Kick-off: Art Deco pedestal side table with a drinks cupboard

Our interior-design clients keep asking for a small table to stand beside an armchair and hold the evening's drinks out of sight. I want an Art Deco pedestal side table whose pedestal is a cupboard. The look is plain geometric shapes, with light figured wood against gloss black. We expect to sell 60 a year, made to order.

**Size.** The top is 450 to 560 mm above the floor, to suit a chair arm, and at least 500 mm across. Nothing on the closed table may reach beyond a 750 mm circle. One person has to shift it, so it weighs 21 kg at most.

**Cupboard.** It holds either two tiers of glasses up to 145 mm high or three standing bottles, 80 mm in diameter and 300 mm high. The owner changes from one to the other without tools. The upper tier carries 50 N. The opening is at least 180 mm wide and the door opens at least 90 degrees. The door stays shut by itself and opens with a pull of 5 to 20 N. Seen from straight in front with the door shut, no hinge, screw or catch shows.

**Loads.** The top takes 500 N at its middle without lasting harm. The empty table stays upright with 200 N pressing down anywhere on the top, right out to its edge, with the door open or shut. A careless 50 N push on the edge of the fully open door must not damage anything.

**Surroundings.** It lives in heated rooms, at 30 to 65% relative humidity over the year, and stands on wooden floors that it must not mark.

**Cost.** Aim for a workshop cost of €1,400 each, with no more than €1,000 spent on forms and fixtures for the whole product. Processes and suppliers are open.

**Design reasoning**

**What the bottles and the tipping load fix**

Two requirements pull against each other. The cupboard wants a fat pedestal, and a 200 N press on the rim wants a wide foot, but the table may weigh only 21 kg.

I start with the cupboard. Three 80 mm bottles need a circle of 86 mm radius. Allowing 24 mm for stiffening inside the door and about 16 mm for the wall, the drum must be at least 252 mm across. I take 275 mm. Two tiers of 145 mm glasses, a 12 mm shelf and two 17 mm end discs need 336 mm of height. I make the drum 375 mm high, which leaves 341 mm clear without the shelf and at least 164 mm in each bay with it.

The top is 600 mm across. If the table weighs about 19 kg, a press of 200 N at 300 mm from the axis needs a tipping line about 155 mm out. A 300 mm plinth would put that line at about 147 mm and need 200 x 153 / 147 = 208 N of weight, or 21.2 kg, which is over the limit. So I widen the foot and leave out ballast. A plinth 370 mm across flats would pass that press, but about 190 N pressed down on the open door's edge would tip the table, and a 20 kg child hanging on the door weighs 196 N. The plinth is therefore an octagon 450 mm across flats, with felt glides under its corners, and the tipping line lies at 222 mm.

**Octagons above and below a round drum**

The drum needs a frame over it to carry the top and a frame under it to spread the foot. Round frames bent from strips would each need a form, and the forms budget is €1,000. Octagons need only straight beech rails, mitred at 22.5 degrees on a saw, and they suit the style.

The apron is 610 mm across flats, so its eight points show beyond the round top; corner to corner it measures 660 mm. A solid slab 56 mm thick would hold 0.0173 m³ and weigh 11.7 kg at 680 kg/m³, more than half the allowance. I build a frame instead: eight rails, a 12 mm plywood deck in their rebates, and two 44 mm square beech bearers half-lapped under the deck. The bearers lie straight across the drum.

The lap, 22 mm deep, is the weak section. If one bearer took the whole 500 N across the drum, the stress would be 500 x 275 / 4 / 3,549 = 9.7 MPa. With 200 N on the rim over the doorway, where no wall stands under the frame, even the full 300 mm lever would give 16.9 MPa. Beech breaks at around 100 MPa.

The plinth repeats the frame without bearers and with an 18 mm deck, whose 12 mm edge tongue sits in the rails. The drum's wall stands 48 mm inside the rails, so the deck has to bend a little. When a press on the rim is about to tip the table, the glides on one side carry 535 + 189 = 724 N. At the doorway, where no wall stands on the deck, they lie up to 191 mm outside the line between the jambs. That stresses the deck to 724 x 191 / 5,400 = 25.6 MPa even if a 100 mm strip of it takes everything, and plywood breaks at around 40 MPa. One size of corner block serves both frames.

**A door wide enough to hide its hinges**

An octagonal pedestal with a flat door would be the cheaper cupboard. But one side of an octagon 275 mm across is only 114 mm long, and a 180 mm opening would need 435 mm across flats before any door frame. A door folded over three sides would put two more mitres into the moving part. The round drum wins.

I put the visible closing seam 45 degrees to the right of front. A 100-degree door would leave its hinges in view on the left, and between 30 mm deep jambs it would open only 171 mm. A 150-degree door puts the hinges 15 degrees behind the left outline and gives 210 mm. From 2 m in front, the sight line past the drum clears the knuckles by about 2 mm.

Shell and door are laminated from ten cross-laid plies of 1.5 mm in a vacuum bag. Each ply bends to a strain of 0.75 / 122 = 0.6%, where a single 15 mm board would see about 6% and break. Both have the same radius, so one form makes both. Beech jambs and stiles close the plywood edges and give the hinges solid wood.

The pins stand 2.5 mm outside the drum's face. With pins inside it, the door's outer edge would swing back into the jamb. The gaps are 1.5 mm, except at the closing edge, where the door shuts against the jamb behind a 2 mm seam. Two plywood ribs hold the door to its curve and lap the gaps at floor and ceiling.

A rubber buffer under the apron stops the door at 101 degrees. A 50 N push on the free edge acts at 268 mm from the pins and the buffer at 98 mm, so the buffer takes 137 N. That puts about 1.1 Nm on its screw, so the screw goes into a beech block glued against a rail and the deck.

The bought magnetic catch pulls 7 N at a lever of 242 mm. Pulled along its travel, the knob sits 264 mm from the pins and needs 6.4 N. Pulled straight out, its lever is only 104 mm and it needs 16 N.

**Holding it together from inside**

The end discs have tongues that slide into grooves in the shell, so nothing pierces the shell's outside. Four M6 bolts through each disc pull into pronged nuts in the decks. The heads sit in 5 mm counterbores, so the cupboard floor stays flat.

The shelf slides in housings in the jambs and between brass pins at the back. It draws out by hand, and the shut door keeps it in.

The top is an 18 mm plywood core, with figured maple veneer above and below to keep it balanced. Cherry would darken in daylight and lose its contrast with the black; maple stays light. Four quarters meet at a black inlay 105 mm across, which takes the place of the point where their tips would have to fit. The figured maple and the cherry faces inside the cupboard are varnished, and the black wood is lacquered. The plinth's upper face, the drum and the door get maple veneer over their joints.

At 60 a year I use the saw, the router, laser-cut veneer and the one laminating form. The knob is turned and milled from acrylic, since no mould would pay. Hinges, catch, buffer, glides, pins and fastenings are bought.

**Order of assembly**

1. Glue the plinth, veneer it, and fit its nuts.
2. Glue the pins and discs into the shell, add the jambs, then veneer the drum.
3. Glue up the apron and fit its nuts; glue up the top.
4. Glue up the door, try it in the drum and plane its closing edge to fit. Lacquer each group, fit the glides and the buffer, then screw the top to the apron from below.
5. Bolt the drum to plinth and apron through the doorway, then slide in the shelf.
6. Fit catch, strike, knob and hinge leaves, hang the door, and drop in the hinge pins. There is 57.5 mm above the upper hinge for a pin 51.5 mm long with its head.

**Check against the brief**

- Height: met, 506 mm. Top: met, 600 mm. Widest point: met, 660 mm.
- Mass: met, 19.3 kg by calculation.
- Glasses: met, 164 mm in the lower bay. Bottles: met, 341 mm of height, and a 98 mm radius inside the ribs against the 86 mm needed. Change-over without tools: met.
- Upper tier, 50 N: met; with the load at its front edge, 89 mm out from the housings, the shelf is stressed to 50 x 89 / 1,200 = 3.7 MPa even if a 50 mm strip of it takes everything.
- Opening: met, 210 mm. Door angle: met, 101 degrees.
- Pull at the knob: met, 6.4 to 16 N, if the catch holds its rating.
- No hinge, screw or catch in view from the front: met, seen from 2 m.
- 500 N at the middle: met, 9.7 MPa at the lap.
- 200 N at the top's edge: met. The table tips at 189.1 x 221.6 / 78.4 = 535 N with the door shut, and at an estimated 50 N less with it open.
- 50 N on the open door: to be tested, at the buffer's screw and the upper hinge.
- Humidity: not met yet, as the apron's bolts will slacken in dry air (see the weak spots); the door's gaps and the mitres are to be tested. Unmarked floors: to be tested, on the felt glides.
- Light wood against gloss black: met, with figured maple on the top.
- Cost: not costed, neither the €1,400 a table nor the €1,000 for forms and fixtures; both need pricing before release. The shared form, the straight rails and the machined knob serve it.

A child may climb on the open door. The door then reaches 334 mm out, 112.5 mm beyond the tipping line, and its own weight takes about 3,700 Nmm from what holds the table down. The table tips at (189.1 x 221.6 - 3,700) / 112.5 = 340 N pressed down on the door's edge. That is 1.7 times the weight of a 20 kg child, which leaves something for leaning out and bouncing. A heavier child who leans far out can still tip it. That hazard stays open: the client must say how heavy a child to allow for, and the plinth may have to grow.

Some weak spots remain. The table is no seat, and its instructions must say so, since an adult sitting on the rim can tip it. The bolts have plain washers, but the 44 mm bearers shrink by 0.5 to 1 mm in a dry season and leave the apron's bolts slack. They need spring washers that follow this, in deeper counterbores; neither is in the model yet. The knob seats straight on the lacquer, so its screw is only lightly tightened. The apron and the plinth's sides have no veneer, so their mitres may show as fine lines. Jambs and stiles are profiled on the router, which is slow.

design.py (build123d, millimetres) builds the pieces and their assembly, and ends with product, the parts list, where each made piece names the folder of its shop programs.

FILE: design.py
"""Art Deco side table: round veneered top, octagonal apron, drum cupboard, octagonal plinth."""
from math import acos, cos, degrees, radians, sin, sqrt, tan

from build123d import *

# Top
TOP_D = 600
INLAY_D = 105
QUARTER = (45, 135)  # the seams of one face veneer
CORE_T = 18
VENEER = 0.6
GLUE, FIT = 0.05, 0.2  # glue line on round seats, and a tongue's play in its groove
CORE_R = TOP_D / 2 - VENEER - GLUE

# Apron and plinth
SIDES = 8
MITRE = 180 / SIDES
APRON_FLATS, APRON_H = 610, 56
PLINTH_FLATS, PLINTH_H = 450, 52  # wide enough for a child on the open door
EASE = 1
RAIL_T, RAIL_LIP = 40, 30  # the lip stands beside the deck
APRON_DECK_T, PLINTH_DECK_T = 12, 18
DECK_TONGUE = 12  # the plinth deck's edge, sized from its upper face so that any sheet lies flush
PLAY = 0.3  # filled with glue: round the decks, at the bearers' ends and in their lap
BEARER_L, BEARER_W = APRON_FLATS - 2 * (RAIL_T + PLAY), APRON_H - APRON_DECK_T  # square section
BLOCK_W, BLOCK_T, BLOCK_H = 50, 20, 32
GLIDE_D, GLIDE_H, GLIDE_CIRCLE = 20, 3, 458  # right under the plinth's corners

# Drum and door
DRUM_D, DRUM_H = 275, 375
PLIES, PLY_T = 10, 1.5  # cross-laid and glued over a form, under the veneer
GAP, SEAM_W = 1.5, 2  # round the door, and at its closing edge
WALL = PLIES * PLY_T
DRUM_R = DRUM_D / 2
PLY_R = DRUM_R - VENEER
BORE_R = PLY_R - WALL
DOOR_H = DRUM_H - 2 * GAP

# Angles round the drum, anticlockwise from +x
SEAM_AT = -45
DOOR_SPAN = 150  # the hinges lie at the back left
LIP_ANGLE = 8  # solid wood between a seam and the plywood
HINGE_AT = SEAM_AT - DOOR_SPAN
JAMB_AT = 180 - DOOR_SPAN / 2  # from the middle of the back
BACK_AT = SEAM_AT + JAMB_AT
SHELL_SPAN = 2 * (JAMB_AT - LIP_ANGLE)
VENEER_FROM = degrees(GAP / 2 / DRUM_R)  # from the hinge seam
DRUM_VENEER_TO = 360 - DOOR_SPAN - degrees(SEAM_W / DRUM_R)

# Inside the drum: posts are the jambs and the stiles; a notch is (height of its middle, length)
POST_W, POST_DEPTH, POST_CHAMFER, SEAM_DEPTH = 30, 30, 5, 8
DISC_R = BORE_R - GAP  # floor and ceiling follow the door
DISC_SHEET, DISC_T = 18, 17  # faced to thickness, to lie level with the shell's ends
TONGUE_T, TONGUE_SPAN, GROOVE_DEPTH = 8, 160, 6  # the discs slide into the shell from the front
RIB_W, RIB_T, RIB_CORNER = 24, 18, 10
SHELF_W, SHELF_T, SHELF_PLAY, SHELF_CORNER = 234, 12, 1, 5
SHELF_PIN_D, SHELF_PIN_L, SHELF_PIN_DEPTH, SHELF_PIN_AT = 5, 20, 9, 30
SHELF_SLOT = SHELF_T + SHELF_PLAY
JAMB_NOTCHES = [(0, SHELF_SLOT), *((side * (DRUM_H - DISC_T) / 2, DISC_T) for side in (-1, 1))]
STILE_NOTCHES = [(side * (DOOR_H - DISC_T - RIB_T) / 2, DISC_T + RIB_T) for side in (-1, 1)]

# Loose-pin butt hinges 50 x 38
HINGE_L, LEAF_W, LEAF_T, LEAF_CORNER = 50, 19, 2, 3.5
HINGE_PITCH, HINGE_PIN, KNUCKLES = 210, 3, 5
PIN_OUT = 2.5  # the pins stand just outside the drum's face
LEAF_HOLES = [(-13, z) for z in (-18, 0, 18)]  # from the pin
PIVOT = Vector(DRUM_R + PIN_OUT, 0).rotate(Axis.Z, HINGE_AT)

# Rubber buffer under the apron: the door swings until its top edge meets it
BUFFER_D, BUFFER_H, BUFFER_BLOCK_L, BUFFER_PILOT_DEPTH = 20, 15, 56, 21
BUFFER = Vector(RAIL_T + (BEARER_W - APRON_FLATS) / 2, (BEARER_W + BUFFER_BLOCK_L) / 2)
BUFFER_ARM, BUFFER_REACH = BUFFER - PIVOT, DRUM_R + BUFFER_D / 2  # from the pins, and from the centre of the open door's curve
BUFFER_LEAD = degrees(acos((PIVOT.length**2 + BUFFER_ARM.length**2 - BUFFER_REACH**2) / (2 * PIVOT.length * BUFFER_ARM.length)))
SWING = round(180 - PIVOT.get_angle(BUFFER_ARM) - BUFFER_LEAD)

# Knob, and the magnetic catch in the closing seam
KNOB_AT = -18  # from the seam
KNOB_FLATS, KNOB_T, KNOB_BEVEL = 15, 13, 2.5
KNOB_NECK_D, KNOB_NECK_L = 8, 4.5
STEM_D, STEM_PITCH, STEM_HOLE = 4, 0.7, 4.5  # M4
TAP_DRILL, THREAD_DEPTH, TAP_DRILL_DEPTH = 3.3, 10, 11.5
KNOB_WASHER_D, KNOB_WASHER_T = 9, 0.8
KNOB_SEAT = sqrt(BORE_R**2 - (KNOB_WASHER_D / 2) ** 2)
CATCH_D, CATCH_L, STRIKE_D, STRIKE_T, STRIKE_PILOT_DEPTH = 9, 12, 10, 2, 13
CATCH_IN, CATCH_Z = 16.5, 30  # from the drum's face, and above the knob

# Fastenings
BOLT_CIRCLE, BOLT_HOLE, BEARER_HOLE = 180, 6.6, 8  # M6
PLINTH_BOLT_AT = 2 * BACK_AT  # the lower disc is the upper one turned over
BOLT_SEAT_D, BOLT_SEAT_DEPTH, WASHER_T = 20, 5, 1.6
TNUT_HOLE, TNUT_FLANGE_T = 7.5, 1.5
BOLT_ROOM = 4  # in the top, over the tips of the apron bolts
TOP_SCREW_CIRCLE, TOP_SCREW_HOLE, TOP_SCREW_HEAD = 440, 4.5, 8  # the buffer's screw is as thick
TOP_PILOT_D, TOP_PILOT_DEPTH = 2.8, 13
SMALL_HOLE, SMALL_HEAD, PILOT_D, PILOT_DEPTH = 3.2, 6, 2.1, 16.5  # screws of hinges and strike

# Heights above the floor
DRUM_Z = GLIDE_H + PLINTH_H + VENEER
KNOB_Z = DRUM_Z + DRUM_H / 2
APRON_Z = DRUM_Z + DRUM_H
TOP_Z = APRON_Z + APRON_H
FACE_Z = TOP_Z + VENEER + CORE_T

FLIP = Rot(180, 0, 0)
ON_BASE = (Align.CENTER, Align.CENTER, Align.MIN)
HANGING = (Align.CENTER, Align.CENTER, Align.MAX)


def bolt_places(start=0):
    return PolarLocations(BOLT_CIRCLE / 2, 4, start)


def top_screw_places():
    return PolarLocations(TOP_SCREW_CIRCLE / 2, 4, start_angle=45)


def radial(radius, angle, z):
    """A place on a cylinder round the drum's axis, with its z pointing outward."""
    return Rot(0, 0, angle) * Pos(radius, 0, z) * Rot(0, 90, 0)


def shelf_pin_places():
    """Under and over the back of the shelf, so that it cannot tip."""
    rise = (SHELF_SLOT + SHELF_PIN_D) / 2 - GLUE
    return [radial(BORE_R, angle, DRUM_H / 2 + z) * FLIP for angle in (-SHELF_PIN_AT, SHELF_PIN_AT) for z in (-rise, rise)]


def sector(inner, outer, start, end):
    with BuildSketch() as sketch:
        with BuildLine():
            inside = CenterArc((0, 0), inner, start, end - start)
            outside = CenterArc((0, 0), outer, start, end - start)
            Line(inside @ 0, outside @ 0)
            Line(inside @ 1, outside @ 1)
        make_face()
    return sketch.sketch


def make_face_veneer():
    with BuildPart() as part:
        extrude(sector(INLAY_D / 2, TOP_D / 2, *QUARTER), VENEER, dir=(0, 0, 1))
    return part.part


def make_centre_inlay():
    with BuildPart() as part:
        Cylinder(INLAY_D / 2 - GLUE, VENEER, align=ON_BASE)
    return part.part


def make_top_core():
    with BuildPart() as part:
        Cylinder(CORE_R, CORE_T, align=ON_BASE)
        with top_screw_places():
            Hole(TOP_PILOT_D / 2, TOP_PILOT_DEPTH)
        with bolt_places():
            Hole(TNUT_HOLE / 2, BOLT_ROOM)
    return part.part


def make_backing_veneer():  # balances the face veneer
    with BuildPart() as part:
        Cylinder(CORE_R, VENEER, align=ON_BASE)
        with top_screw_places():
            Hole(TOP_SCREW_HOLE / 2)
        with bolt_places():
            Hole(TNUT_HOLE / 2)
    return part.part


def make_edge_band():  # in two halves, whose butts lie under the lacquer
    with BuildPart() as part:
        extrude(sector(TOP_D / 2 - VENEER, TOP_D / 2, 0, 180), VENEER + CORE_T, dir=(0, 0, 1))
    return part.part


def rail(flats, height, deck_t):
    """One side of an octagon, mitred at both ends and rebated for the deck; its face lies on y = 0."""
    side = flats * tan(radians(MITRE))
    with BuildPart() as part:
        with BuildSketch():
            Trapezoid(side, RAIL_T, 90 - MITRE, align=(Align.CENTER, Align.MIN))
        extrude(amount=height)
        fillet(part.edges().filter_by(Axis.X).group_by(Axis.Y)[0].sort_by(Axis.Z)[0], EASE)
        with Locations((0, RAIL_LIP, height)):
            Box(side, RAIL_T, deck_t, align=(Align.CENTER, Align.MIN, Align.MAX), mode=Mode.SUBTRACT)
    return part.part


def make_apron_rail():
    with BuildPart() as part:
        add(rail(APRON_FLATS, APRON_H, APRON_DECK_T))
        fillet(part.edges().filter_by(Axis.X).group_by(Axis.Y)[0].sort_by(Axis.Z)[-1], EASE)
    return part.part


def make_plinth_rail():
    return rail(PLINTH_FLATS, PLINTH_H, DECK_TONGUE)


def deck(flats, thickness, first_bolt=0):
    with BuildPart() as part:
        with BuildSketch():
            RegularPolygon(flats / 2 - RAIL_LIP - PLAY, SIDES, major_radius=False, rotation=MITRE)
        extrude(amount=thickness)
        with bolt_places(first_bolt):
            Hole(TNUT_HOLE / 2)
    return part.part


def make_plinth_deck():
    with BuildPart() as part:
        add(deck(PLINTH_FLATS, PLINTH_DECK_T, PLINTH_BOLT_AT))
        with BuildSketch():
            Circle(PLINTH_FLATS / 2)
            RegularPolygon(PLINTH_FLATS / 2 - RAIL_T - PLAY, SIDES, major_radius=False, rotation=MITRE, mode=Mode.SUBTRACT)
        extrude(amount=PLINTH_DECK_T - DECK_TONGUE, mode=Mode.SUBTRACT)
    return part.part


def make_plinth_veneer():  # keeps the joints from showing through the lacquer
    with BuildPart() as part:
        with BuildSketch():
            RegularPolygon(PLINTH_FLATS / 2, SIDES, major_radius=False, rotation=MITRE)
        extrude(amount=VENEER)
        with bolt_places(PLINTH_BOLT_AT):
            Hole(TNUT_HOLE / 2)
    return part.part


def make_apron_deck():
    with BuildPart() as part:
        add(deck(APRON_FLATS, APRON_DECK_T))
        with Locations((0, 0, APRON_DECK_T)), bolt_places():
            Hole(BOLT_SEAT_D / 2, TNUT_FLANGE_T)
        with Locations(FLIP), top_screw_places():
            CounterSinkHole(TOP_SCREW_HOLE / 2, TOP_SCREW_HEAD / 2, counter_sink_angle=90)
    return part.part


def make_bearer():  # half-lapped over its twin
    with BuildPart() as part:
        Box(BEARER_L, BEARER_W, BEARER_W)
        Box(BEARER_W + PLAY, BEARER_W, BEARER_W, align=ON_BASE, mode=Mode.SUBTRACT)
        with GridLocations(BOLT_CIRCLE, 0, 2, 1):
            Hole(BEARER_HOLE / 2)
    return part.part


def make_corner_block():  # bridges a mitre from inside
    half = BLOCK_W / 2
    fall = half * tan(radians(MITRE))
    with BuildPart() as part:
        with BuildSketch():
            Polygon((0, 0), (-fall, half), (-BLOCK_T, half), (-BLOCK_T, -half), (-fall, -half), align=None)
        extrude(amount=-BLOCK_H)
    return part.part


def make_buffer_block():  # in the corner between a bearer and a rail
    with BuildPart() as part:
        Box(BEARER_W, BUFFER_BLOCK_L, BEARER_W, align=ON_BASE)
        Hole(TOP_PILOT_D / 2, BUFFER_PILOT_DEPTH)
    return part.part


def make_drum_shell():
    with BuildPart() as part:
        extrude(sector(BORE_R, PLY_R, -SHELL_SPAN / 2, SHELL_SPAN / 2), DRUM_H, dir=(0, 0, 1))
        with Locations(Pos(0, 0, DISC_T), Pos(0, 0, DRUM_H - DISC_T) * FLIP):  # grooves for the discs
            Cylinder(BORE_R + GROOVE_DEPTH, TONGUE_T + FIT, align=HANGING, mode=Mode.SUBTRACT)
        with Locations(shelf_pin_places()):
            Hole(SHELF_PIN_D / 2, SHELF_PIN_DEPTH)
    return part.part


def make_end_disc():  # round, with a tongue along the back of its inner face
    with BuildPart() as part:
        with BuildSketch(Plane.XY.offset(DISC_T)):
            with BuildLine():
                back = CenterArc((0, 0), BORE_R + GROOVE_DEPTH - FIT, -TONGUE_SPAN / 2, TONGUE_SPAN)
                front = CenterArc((0, 0), DISC_R, SHELL_SPAN / 2, 360 - SHELL_SPAN)
                Line(back @ 1, front @ 0)
                Line(front @ 1, back @ 0)
            make_face()
        extrude(amount=-TONGUE_T)
        Cylinder(DISC_R, DISC_T - TONGUE_T, align=ON_BASE)
        with Locations((0, 0, DISC_T)), bolt_places(BACK_AT):
            CounterBoreHole(BOLT_HOLE / 2, BOLT_SEAT_D / 2, BOLT_SEAT_DEPTH)
    return part.part


def make_shelf():  # its straight sides slide in the jambs
    with BuildPart() as part:
        with BuildSketch():
            with Locations((GAP, 0)):
                Circle(DISC_R)
            Rectangle(DRUM_D, SHELF_W, mode=Mode.INTERSECT)
            with Locations([Rot(0, 0, side * JAMB_AT) * Pos(DRUM_R, side * (DRUM_R / 2 - GAP)) for side in (-1, 1)]):
                RectangleRounded(2 * (POST_DEPTH + GAP), DRUM_R, SHELF_CORNER, mode=Mode.SUBTRACT)  # where the stiles swing
        extrude(amount=SHELF_T)
    return part.part


def post(length, face, notches):
    """A solid lipping, rebated for the plywood and notched back to the bore; the seam is at the origin, its face at y = face."""
    with BuildPart() as part:
        with BuildSketch() as section:
            with Locations((0, face)):
                Rectangle(POST_DEPTH, POST_W - face, align=(Align.MAX, Align.MIN))
            chamfer(section.vertices().group_by(Axis.X)[0], POST_CHAMFER)
            with Locations((-DRUM_R, 0)):
                Circle(PLY_R, mode=Mode.INTERSECT)
                add(sector(BORE_R, DRUM_R, LIP_ANGLE, 45), mode=Mode.SUBTRACT)
        extrude(amount=length / 2, both=True)
        for z, notch in notches:
            with Locations((BORE_R - DRUM_R, 0, z)):
                Box(POST_DEPTH, POST_W, notch, align=(Align.MAX, Align.MIN, Align.CENTER), mode=Mode.SUBTRACT)
    return part.part


def hinge_places():
    return [Pos(PIN_OUT, 0, z) for z in (-HINGE_PITCH / 2, HINGE_PITCH / 2)]


def leaf_screw_places():
    return [Pos(x, GAP / 2, z) * Rot(90, 0, 0) for x, z in LEAF_HOLES]


def mortised_post(length, notches):
    with BuildPart() as part:
        add(post(length, GAP / 2, notches))
        with BuildSketch(Plane.XZ), Locations((PIN_OUT, 0)), GridLocations(0, HINGE_PITCH, 1, 2):
            RectangleRounded(2 * LEAF_W, HINGE_L, LEAF_CORNER)
        extrude(amount=-GAP / 2 - LEAF_T, mode=Mode.SUBTRACT)
        with Locations(hinge_places()), Locations(leaf_screw_places()):
            Hole(PILOT_D / 2, PILOT_DEPTH)
    return part.part


def make_hinge_jamb():
    return mortised_post(DRUM_H, JAMB_NOTCHES)


def make_door_stile():
    return mortised_post(DOOR_H, STILE_NOTCHES)


def make_stop_jamb():
    """The door's edge shuts against its face; a shallow rebate leaves the seam."""
    with BuildPart() as part:
        add(post(DRUM_H, 0, JAMB_NOTCHES))
        Box(2 * SEAM_DEPTH, 2 * SEAM_W, DRUM_H, mode=Mode.SUBTRACT)
        with Locations(Pos(-CATCH_IN, 0, CATCH_Z) * Rot(90, 0, 0)):
            Hole(CATCH_D / 2, CATCH_L)
    return part.part


def make_closing_stile():  # solid, so that the door can be planed in
    with BuildPart() as part:
        add(post(DOOR_H, 0, STILE_NOTCHES))
        with Locations(Pos(-CATCH_IN, 0, -CATCH_Z) * Rot(90, 0, 0)):
            CounterBoreHole(PILOT_D / 2, STRIKE_D / 2, STRIKE_T, STRIKE_PILOT_DEPTH)
    return part.part


def door_section(inner=BORE_R, outer=PLY_R):
    return sector(inner, outer, LIP_ANGLE - DOOR_SPAN, -LIP_ANGLE)


def make_door():
    with BuildPart() as part:
        extrude(door_section(), DOOR_H / 2 - VENEER, both=True)
        with Locations(radial(DRUM_R, KNOB_AT, 0)):
            Hole(STEM_HOLE / 2, 2 * WALL)
    return part.part


def make_curved_edging():
    with BuildPart() as part:
        extrude(door_section(), VENEER / 2, both=True)
    return part.part


def make_door_rib():  # holds the door to its radius and laps the gap round a disc
    with BuildPart() as part:
        with BuildSketch() as outline:
            add(door_section(BORE_R - RIB_W, BORE_R - GLUE))
            fillet(outline.vertices().sort_by_distance((0, 0, 0))[:2], RIB_CORNER)
        extrude(amount=RIB_T, dir=(0, 0, 1))
    return part.part


def curved_veneer(end, height):
    """Runs from the hinge seam over plywood and lippings to the other seam; notched for the hinges."""
    with BuildPart() as part:
        extrude(sector(PLY_R, DRUM_R, VENEER_FROM, end), height / 2, both=True)
        with Locations((DRUM_R, 0)), Locations(hinge_places()):
            Box(LEAF_W, GAP + 2 * LEAF_T, HINGE_L, mode=Mode.SUBTRACT)
    return part.part


def make_drum_veneer():
    return curved_veneer(DRUM_VENEER_TO, DRUM_H)


def make_door_veneer():
    with BuildPart() as part:
        add(curved_veneer(DOOR_SPAN, DOOR_H))
        with Locations(radial(DRUM_R, DOOR_SPAN + KNOB_AT, 0)):
            Hole(STEM_HOLE / 2, WALL)
    return part.part


def make_knob():
    with BuildPart() as part:
        with BuildSketch(Plane.XY.offset(KNOB_NECK_L)):
            RegularPolygon(KNOB_FLATS / 2, 6, major_radius=False)
        extrude(amount=KNOB_T)
        chamfer(part.edges().group_by(Axis.Z)[-1], KNOB_BEVEL)
        Cylinder(KNOB_NECK_D / 2, KNOB_NECK_L, align=ON_BASE)
        Hole(STEM_D / 2, THREAD_DEPTH)
        Hole(TAP_DRILL / 2, TAP_DRILL_DEPTH)
    return part.part


# Bought parts
def hinge_leaf(gaps):
    """One leaf; the other leaf's knuckles go into the gaps, counted from the middle."""
    knuckle_r, knuckle_l, play = GAP / 2 + LEAF_T, HINGE_L / KNUCKLES, 0.1
    with BuildPart() as part:
        with BuildSketch(Plane.XZ.offset(-GAP / 2)) as leaf:
            Rectangle(LEAF_W, HINGE_L, align=(Align.MAX, Align.CENTER))
            fillet(leaf.vertices().group_by(Axis.X)[0], LEAF_CORNER)
        extrude(amount=-LEAF_T)
        Cylinder(knuckle_r, HINGE_L)
        with Locations([(0, 0, k * knuckle_l) for k in gaps]):
            Box(2 * (knuckle_r + 2 * play), LEAF_W, knuckle_l + play, mode=Mode.SUBTRACT)
        Hole((HINGE_PIN + play) / 2)
        with Locations(leaf_screw_places()):
            CounterSinkHole(SMALL_HOLE / 2, SMALL_HEAD / 2, counter_sink_angle=90)
    return part.part


def make_jamb_leaf():
    return hinge_leaf(gaps=(-1, 1))


def make_door_leaf():
    return hinge_leaf(gaps=(-2, 0, 2))


def make_hinge_pin():
    return round_head(HINGE_PIN, HINGE_L, 4, 1.5)


def turned(*profile):
    with BuildPart() as part:
        with BuildSketch(Plane.XZ):
            Polygon(*profile, align=None)
        revolve(axis=Axis.Z)
    return part.part


def wood_screw(d, length):  # no recess in the head
    return turned((0, 0), (0, -length), (d / 2, 1.2 * d - length), (d / 2, -d / 2), (d, 0))


def round_head(d, length, head_d, head_h):  # no socket or recess in the head
    with BuildPart() as part:
        Cylinder(head_d / 2, head_h, align=ON_BASE)
        fillet(part.edges().sort_by(Axis.Z)[-1], 0.8 * head_h)
        Cylinder(d / 2, length, align=HANGING)
    return part.part


def make_top_screw():
    return wood_screw(4, 25)


def make_hinge_screw():
    return wood_screw(3, 16)


def make_strike_screw():
    return wood_screw(3, 12)


def make_buffer_screw():
    return wood_screw(4, 35)


def make_knob_stem():
    return round_head(STEM_D, 25, 8, 3.1)


def make_apron_bolt():
    return round_head(6, 70, 10.5, 3.3)


def make_plinth_bolt():
    return round_head(6, 35, 10.5, 3.3)


def make_washer():
    return turned((3.2, 0), (9, 0), (9, WASHER_T), (3.2, WASHER_T))


def make_pronged_nut():  # the prongs are left off
    return turned((3, -9), (TNUT_HOLE / 2, -9), (TNUT_HOLE / 2, 0), (9.5, 0), (9.5, TNUT_FLANGE_T), (3, TNUT_FLANGE_T))


def make_knob_washer():
    return turned((2.15, 0), (KNOB_WASHER_D / 2, 0), (KNOB_WASHER_D / 2, KNOB_WASHER_T), (2.15, KNOB_WASHER_T))


def plug(d, length):
    with BuildPart() as part:
        Cylinder(d / 2, length, align=HANGING)
    return part.part


def make_glide():
    return plug(GLIDE_D, GLIDE_H)


def make_shelf_pin():
    return plug(SHELF_PIN_D - 2 * GLUE, SHELF_PIN_L)


def make_magnetic_catch():  # its core, which screws in or out to meet the strike, is not drawn apart
    return plug(CATCH_D - 2 * GLUE, CATCH_L)

def make_strike():
    with BuildPart() as part:
        add(plug(STRIKE_D - 2 * GLUE, STRIKE_T))
        CounterSinkHole(SMALL_HOLE / 2, SMALL_HEAD / 2, counter_sink_angle=90)
    return part.part


def make_door_buffer():  # its steel sleeve is not drawn apart
    with BuildPart() as part:
        add(plug(BUFFER_D, BUFFER_H))
        fillet(part.edges().sort_by(Axis.Z)[-1], 2)
        CounterSinkHole(TOP_SCREW_HOLE / 2, TOP_SCREW_HEAD / 2, counter_sink_angle=90)
    return part.part


def copies(name, count, first=1):
    return [f"{name}-{k}" for k in range(first, first + count)]


def outward(angle, length=1):
    return [length * cos(radians(angle)), length * sin(radians(angle)), 0]


def put(names, way, travel):
    return {"put": names, "from": way, "travel": travel}

def through_doorway(names, seats, lift):
    """Each comes in at the doorway, goes from the drum's middle to its hole, and into it."""
    way_out = outward(BACK_AT + 180, TOP_D / 2)
    return [{"put": [name], "path": [[0, 0, lift], [-seat.position.X, -seat.position.Y, 0], way_out]} for name, seat in zip(names, seats)]


def octagon_joins(name, first_block):
    rails, blocks = copies(f"{name} rail", SIDES), copies("Corner block", SIDES, first_block)
    return [[a, b, "glue"] for one, following, block in zip(rails, rails[1:] + rails[:1], blocks)
            for a, b in ((one, f"{name} deck-1"), (one, following), (block, one), (block, following))]


def octagon_steps(name, first_block):
    rails = [put([copy], outward(2 * MITRE * k), 30) for k, copy in enumerate(copies(f"{name} rail", SIDES))]
    return [{"put": [f"{name} deck-1"]}, *rails, put(copies("Corner block", SIDES, first_block), [0, 0, -1], 60)]


def rail_places(flats, z):
    return [Pos(0, 0, z) * place * Rot(0, 0, 90) for place in PolarLocations(flats / 2, SIDES)]


def block_places(flats, z):
    return [Pos(0, 0, z) * place for place in PolarLocations((flats / 2 - RAIL_T) / cos(radians(MITRE)), SIDES, MITRE)]


if __name__ == "__main__":
    plinth_deck_z, apron_deck_z = DRUM_Z - VENEER - PLINTH_DECK_T, TOP_Z - APRON_DECK_T
    drum = Pos(0, 0, DRUM_Z) * Rot(0, 0, BACK_AT)
    seam = Pos(0, 0, KNOB_Z) * Rot(0, 0, SEAM_AT)
    hinge_seam = Pos(0, 0, KNOB_Z) * Rot(0, 0, HINGE_AT)
    stile = hinge_seam * Pos(DRUM_R, 0)
    catch = seam * Pos(DRUM_R - CATCH_IN, 0, CATCH_Z) * Rot(90, 0, 0)
    knob_seat = seam * radial(KNOB_SEAT, KNOB_AT, 0) * FLIP
    buffer = Pos(BUFFER.X, BUFFER.Y, APRON_Z - BUFFER_H) * FLIP
    discs = [drum, drum * Pos(0, 0, DRUM_H) * FLIP]
    bolt_seats = [disc * Pos(0, 0, DISC_T - BOLT_SEAT_DEPTH) * place for disc in discs for place in bolt_places(BACK_AT)]
    jamb_leaves = [stile * place * FLIP for place in hinge_places()]
    door_leaves = [stile * place for place in hinge_places()]

    assembly = Compound(children=[
        Pos(0, 0, plinth_deck_z) * make_plinth_deck(),  # Plinth deck-1
        *[place * make_plinth_rail() for place in rail_places(PLINTH_FLATS, GLIDE_H)],  # Plinth rail
        *[place * make_corner_block() for place in block_places(PLINTH_FLATS, plinth_deck_z)],  # Corner block
        *[Pos(0, 0, plinth_deck_z) * place * FLIP * make_pronged_nut() for place in bolt_places(PLINTH_BOLT_AT)],  # Pronged nut
        *[Pos(0, 0, GLIDE_H) * place * make_glide() for place in PolarLocations(GLIDE_CIRCLE / 2, SIDES, MITRE)],  # Glide
        Pos(0, 0, DRUM_Z - VENEER) * make_plinth_veneer(),  # Plinth veneer-1
        drum * make_drum_shell(),  # Drum shell-1
        stile * FLIP * make_hinge_jamb(),  # Hinge jamb-1
        seam * Pos(DRUM_R, 0) * make_stop_jamb(),  # Stop jamb-1
        *[place * make_end_disc() for place in discs],  # End disc
        drum * Pos(0, 0, (DRUM_H - SHELF_SLOT) / 2) * make_shelf(),  # Shelf-1
        *[drum * place * Pos(0, 0, SHELF_PIN_L - SHELF_PIN_DEPTH) * make_shelf_pin() for place in shelf_pin_places()],  # Shelf pin
        hinge_seam * FLIP * make_drum_veneer(),  # Drum veneer-1
        Pos(0, 0, apron_deck_z) * make_apron_deck(),  # Apron deck-1
        *[place * make_apron_rail() for place in rail_places(APRON_FLATS, APRON_Z)],  # Apron rail
        *[place * make_corner_block() for place in block_places(APRON_FLATS, apron_deck_z)],  # Corner block
        *[Pos(0, 0, APRON_Z + BEARER_W / 2) * turn * make_bearer() for turn in (FLIP, Rot(0, 0, 90))],  # Bearer
        Pos(BUFFER.X, BUFFER.Y, APRON_Z) * make_buffer_block(),  # Buffer block-1
        buffer * make_door_buffer(),  # Door buffer-1
        buffer * make_buffer_screw(),  # Buffer screw-1
        *[Pos(0, 0, TOP_Z - TNUT_FLANGE_T) * place * make_pronged_nut() for place in bolt_places()],  # Pronged nut
        Pos(0, 0, TOP_Z) * make_backing_veneer(),  # Backing veneer-1
        Pos(0, 0, TOP_Z + VENEER) * make_top_core(),  # Top core-1
        *[Pos(0, 0, TOP_Z) * Rot(0, 0, angle) * make_edge_band() for angle in (0, 180)],  # Edge band
        *[Pos(0, 0, FACE_Z) * Rot(0, 0, angle) * make_face_veneer() for angle in range(0, 360, 90)],  # Face veneer
        Pos(0, 0, FACE_Z) * make_centre_inlay(),  # Centre inlay-1
        *[Pos(0, 0, apron_deck_z) * place * FLIP * make_top_screw() for place in top_screw_places()],  # Top screw
        *[place * make_washer() for place in bolt_seats],  # Washer
        *[place * Pos(0, 0, WASHER_T) * make_plinth_bolt() for place in bolt_seats[:4]],  # Plinth bolt
        *[place * Pos(0, 0, WASHER_T) * make_apron_bolt() for place in bolt_seats[4:]],  # Apron bolt
        catch * make_magnetic_catch(),  # Magnetic catch-1
        seam * make_door(),  # Door-1
        stile * make_door_stile(),  # Door stile-1
        seam * Pos(DRUM_R, 0) * FLIP * make_closing_stile(),  # Closing stile-1
        *[seam * Pos(0, 0, z) * make_door_rib() for z in (DISC_T - DOOR_H / 2, DOOR_H / 2 - DISC_T - RIB_T)],  # Door rib
        *[seam * Pos(0, 0, side * (DOOR_H - VENEER) / 2) * make_curved_edging() for side in (-1, 1)],  # Curved edging
        hinge_seam * make_door_veneer(),  # Door veneer-1
        seam * radial(DRUM_R, KNOB_AT, 0) * make_knob(),  # Knob-1
        knob_seat * make_knob_washer(),  # Knob washer-1
        knob_seat * Pos(0, 0, KNOB_WASHER_T) * make_knob_stem(),  # Knob stem-1
        catch * FLIP * make_strike(),  # Strike-1
        catch * FLIP * make_strike_screw(),  # Strike screw-1
        *[place * make_jamb_leaf() for place in jamb_leaves],  # Jamb leaf
        *[place * make_door_leaf() for place in door_leaves],  # Door leaf
        *[place * Pos(0, 0, HINGE_L / 2) * make_hinge_pin() for place in door_leaves],  # Hinge pin
        *[leaf * place * make_hinge_screw() for leaf in door_leaves + jamb_leaves for place in leaf_screw_places()],  # Hinge screw
    ])

    up, down, front = [0, 0, 1], [0, 0, -1], outward(BACK_AT + 180)
    to_stile, to_jamb, to_stop, off_stop = outward(HINGE_AT + 90), outward(HINGE_AT - 90), outward(SEAM_AT + 90), outward(SEAM_AT - 90)
    lacquer = "gloss black paint"  # lacquer and varnish go on the glued-up groups, not on single pieces
    sectors, end_discs, ribs = copies("Face veneer", 4), copies("End disc", 2), copies("Door rib", 2)
    jambs, stiles = ["Hinge jamb-1", "Stop jamb-1"], ["Door stile-1", "Closing stile-1"]
    door_screws, jamb_screws = copies("Hinge screw", 6), copies("Hinge screw", 6, 7)
    on_door = [*stiles, *ribs, "Curved edging-1", "Curved edging-2", "Door veneer-1"]

    product = {
        "name": "Art Deco side table with drum cupboard",
        "yearly": 60,
        "pieces": {
            "Face veneer": {"folder": "face_veneer", "material": "maple", "finish": "maple"},
            "Centre inlay": {"folder": "centre_inlay", "material": "maple", "finish": lacquer},
            "Top core": {"folder": "top_core", "material": "plywood", "finish": "plywood"},
            "Backing veneer": {"folder": "backing_veneer", "material": "maple", "finish": "maple"},
            "Edge band": {"folder": "edge_band", "material": "maple", "finish": lacquer},
            "Apron deck": {"folder": "apron_deck", "material": "plywood", "finish": lacquer},
            "Apron rail": {"folder": "apron_rail", "material": "beech", "finish": lacquer},
            "Bearer": {"folder": "bearer", "material": "beech", "finish": lacquer},
            "Corner block": {"folder": "corner_block", "material": "beech", "finish": lacquer},
            "Buffer block": {"folder": "buffer_block", "material": "beech", "finish": lacquer},
            "Plinth deck": {"folder": "plinth_deck", "material": "plywood", "finish": "plywood"},
            "Plinth rail": {"folder": "plinth_rail", "material": "beech", "finish": lacquer},
            "Plinth veneer": {"folder": "plinth_veneer", "material": "maple", "finish": lacquer},
            "Drum veneer": {"folder": "drum_veneer", "material": "maple", "finish": lacquer},
            "Door veneer": {"folder": "door_veneer", "material": "maple", "finish": lacquer},
            "Drum shell": {"folder": "drum_shell", "material": "plywood", "finish": lacquer},
            "End disc": {"folder": "end_disc", "material": "plywood", "finish": "cherry"},  # its edge is filled and black
            "Shelf": {"folder": "shelf", "material": "plywood", "finish": "cherry"},  # its edge is filled and black
            "Hinge jamb": {"folder": "hinge_jamb", "material": "beech", "finish": lacquer},
            "Stop jamb": {"folder": "stop_jamb", "material": "beech", "finish": lacquer},
            "Door": {"folder": "door", "material": "plywood", "finish": lacquer},
            "Door stile": {"folder": "door_stile", "material": "beech", "finish": lacquer},
            "Closing stile": {"folder": "closing_stile", "material": "beech", "finish": lacquer},
            "Door rib": {"folder": "door_rib", "material": "plywood", "finish": lacquer},
            "Curved edging": {"folder": "curved_edging", "material": "maple", "finish": lacquer},
            "Knob": {"folder": "knob", "material": "acrylic", "finish": "#f6eed8 plastic"},
            "Magnetic catch": {"bought": "adjustable drill-in magnetic catch 9 x 12, pull 7 N", "material": "brass C360", "finish": "brass"},
            "Strike": {"bought": "strike plate 10 x 2 for a magnetic catch", "material": "steel DC01", "finish": "zinc steel"},
            "Strike screw": {"bought": "WOOD 3x12"},
            "Door buffer": {"bought": "screw-on rubber door buffer 20 x 15 with steel sleeve", "material": "rubber EPDM", "finish": "black rubber"},
            "Buffer screw": {"bought": "WOOD 4x35"},
            "Jamb leaf": {"bought": "loose-pin butt hinge 50 x 38, leaf with three knuckles", "material": "brass CW617N", "finish": "brass"},
            "Door leaf": {"bought": "loose-pin butt hinge 50 x 38, leaf with two knuckles", "material": "brass CW617N", "finish": "brass"},
            "Hinge pin": {"bought": "headed hinge pin 3 x 50", "material": "stainless steel 304"},  # sold with its two leaves
            "Hinge screw": {"bought": "WOOD 3x16", "finish": "brass"},  # brass-plated steel
            "Top screw": {"bought": "WOOD 4x25"},
            "Knob stem": {"bought": "ISO7045 M4x25"},
            "Knob washer": {"bought": "ISO7089 M4"},
            "Apron bolt": {"bought": "ISO7380 M6x70"},
            "Plinth bolt": {"bought": "ISO7380 M6x35"},
            "Washer": {"bought": "large washer 6.4 x 18 x 1.6", "material": "mild steel S235", "finish": "zinc steel"},
            "Pronged nut": {"bought": "pronged T-nut M6 x 9", "material": "steel DC01", "finish": "zinc steel",
                            "threads": [{"male": False, "d": 6, "pitch": 1, "from": [0, 0, -9], "to": [0, 0, TNUT_FLANGE_T]}]},
            "Shelf pin": {"bought": "brass shelf pin 5 x 20", "material": "brass C360", "finish": "brass"},
            "Glide": {"bought": "self-adhesive hard felt glide 20 x 3", "material": "felt", "finish": "black felt"},
        },
        "bodies": {
            "table": [],
            "door": ["Door-1", *on_door, "Knob-1", "Knob stem-1", "Knob washer-1", "Strike-1", "Strike screw-1", *copies("Door leaf", 2),
                     *door_screws],
            "shelf": ["Shelf-1"],
        },
        "joins": [
            *octagon_joins("Plinth", 1),
            *octagon_joins("Apron", SIDES + 1),
            *[[nut, "Plinth deck-1", "press"] for nut in copies("Pronged nut", 4)],  # held by their prongs, not by a fit
            *[[nut, "Apron deck-1", "press"] for nut in copies("Pronged nut", 4, 5)],  # held by their prongs, not by a fit
            *[[bearer, "Apron deck-1", "glue"] for bearer in copies("Bearer", 2)],
            ["Bearer-1", "Bearer-2", "glue"],
            *[["Buffer block-1", copy, "glue"] for copy in ("Apron deck-1", "Apron rail-5")],
            *[[f"Glide-{k + 1}", f"Plinth rail-{(k + side) % SIDES + 1}", "glue"] for k in range(SIDES) for side in (0, 1)],
            *[["Plinth veneer-1", copy, "glue"] for copy in ("Plinth deck-1", *copies("Plinth rail", SIDES))],
            *[[copy, "Top core-1", "glue"] for copy in (*sectors, "Centre inlay-1", "Backing veneer-1", *copies("Edge band", 2))],
            *[[copy, "Drum shell-1", "glue"] for copy in (*end_discs, *jambs, *copies("Shelf pin", 4), "Drum veneer-1")],
            *[[jamb, copy, "glue"] for jamb in jambs for copy in (*end_discs, "Drum veneer-1")],
            ["Magnetic catch-1", "Stop jamb-1", "glue"],
            *[[copy, "Door-1", "glue"] for copy in on_door],
            *[[copy, edge, "glue"] for edge in stiles for copy in (*ribs, "Door veneer-1")],
            *[[f"Hinge pin-{k}", f"Jamb leaf-{k}", "rests"] for k in (1, 2)],
        ],
        "joints": [{"name": "door", "type": "hinge", "on": "table", "moves": "door", "at": list(door_leaves[0].position),
                    "axis": down, "range": [0, SWING], "holds_by": ["Magnetic catch-1", "Strike-1"]},  # held only when shut
                   {"name": "shelf", "type": "slide", "on": "table", "moves": "shelf", "at": [0, 0, KNOB_Z], "axis": front,
                    "range": [0, DRUM_D], "comes_out": True, "after": {"door": SWING}}],
        "stops": [{"joint": "door", "at": 0, "between": ["Closing stile-1", "Stop jamb-1"]},
                  {"joint": "door", "at": SWING, "between": ["Door veneer-1", "Door buffer-1"]},
                  {"joint": "shelf", "at": 0, "between": ["Shelf-1", "Drum shell-1"]}],
        "order": [
            *octagon_steps("Plinth", 1),
            put(["Plinth veneer-1"], up, 20),  # on deck and rails sanded level
            put(copies("Pronged nut", 4), down, 60),
            put(copies("Glide", SIDES), down, 20),
            {"group": "drum", "steps": [
                {"put": ["Drum shell-1"]},
                *[put([f"Shelf pin-{k}"], list(Plane(drum * place).z_dir), DRUM_D) for k, place in enumerate(shelf_pin_places(), 1)],
                put(end_discs, front, DRUM_D),
                put(["Hinge jamb-1"], to_stile, 40),
                put(["Stop jamb-1"], off_stop, 40),
                put(["Drum veneer-1"], up, DRUM_H + 10)]},  # wrapped round and pressed on
            put(["@drum"], up, 30),
            *through_doorway(copies("Washer", 4), bolt_seats[:4], 20),
            *through_doorway(copies("Plinth bolt", 4), bolt_seats[:4], 50),
            {"group": "top", "steps": [
                {"put": ["Top core-1"]},
                put(["Backing veneer-1"], down, 20),
                put(["Edge band-1"], outward(90), TOP_D / 2),
                put(["Edge band-2"], outward(-90), TOP_D / 2),
                *[put([copy], up, 20) for copy in (*sectors, "Centre inlay-1")]]},
            {"group": "apron", "steps": [
                *octagon_steps("Apron", SIDES + 1),
                put(["Bearer-1"], down, 60),
                put(["Bearer-2"], down, 60),
                put(["Buffer block-1"], down, 60),
                put(["Door buffer-1"], down, 20),
                put(["Buffer screw-1"], down, 50),
                put(copies("Pronged nut", 4, 5), up, 20),
                put(["@top"], up, 30),
                put(copies("Top screw", 4), down, 80)]},
            put(["@apron"], up, 30),
            *through_doorway(copies("Washer", 4, 5), bolt_seats[4:], -20),
            *through_doorway(copies("Apron bolt", 4), bolt_seats[4:], -85),
            put(["Shelf-1"], front, DRUM_D),
            put(["Magnetic catch-1"], off_stop, 30),
            put(copies("Jamb leaf", 2), to_stile, 20),
            put(jamb_screws, to_stile, 30),
            {"group": "door", "steps": [
                {"put": ["Door-1"]},
                put(["Curved edging-1"], down, 20),
                put(["Curved edging-2"], up, 20),
                put(ribs, outward(BACK_AT), 120),
                put(["Door stile-1"], to_jamb, 40),
                put(["Closing stile-1"], to_stop, 40),
                put(["Door veneer-1"], front, 120),
                put(["Knob washer-1"], outward(SEAM_AT + KNOB_AT + 180), 40),
                put(["Knob stem-1"], outward(SEAM_AT + KNOB_AT + 180), 60),
                put(["Knob-1"], outward(SEAM_AT + KNOB_AT), 20),
                put(["Strike-1"], to_stop, 20),
                put(["Strike screw-1"], to_stop, 20),
                put(copies("Door leaf", 2), to_jamb, 20),
                put(door_screws, to_jamb, 30)]},
            put(["@door"], front, 200),
            {"put": copies("Hinge pin", 2), "path": [[0, 0, HINGE_L + 2], outward(HINGE_AT, TOP_D / 2)]},
        ],
        "show": [{"move": {"door": SWING}, "seconds": 2.5}, {"move": {"door": SWING}, "seconds": 1}, {"move": {"door": 0}, "seconds": 2.5}],
        "carries": [{"on": ["Top core-1"], "newtons": 500},  # through the veneer that is glued on it
                    {"on": ["Shelf-1"], "newtons": 50}],
        "spec": {"size": [APRON_FLATS, APRON_FLATS, FACE_Z + VENEER], "grams": 19300,
                 "loads": [{"on": "Top core-1", "newtons": 200, "way": down, "at": [0, 50 - TOP_D / 2, FACE_Z]}]},
    }
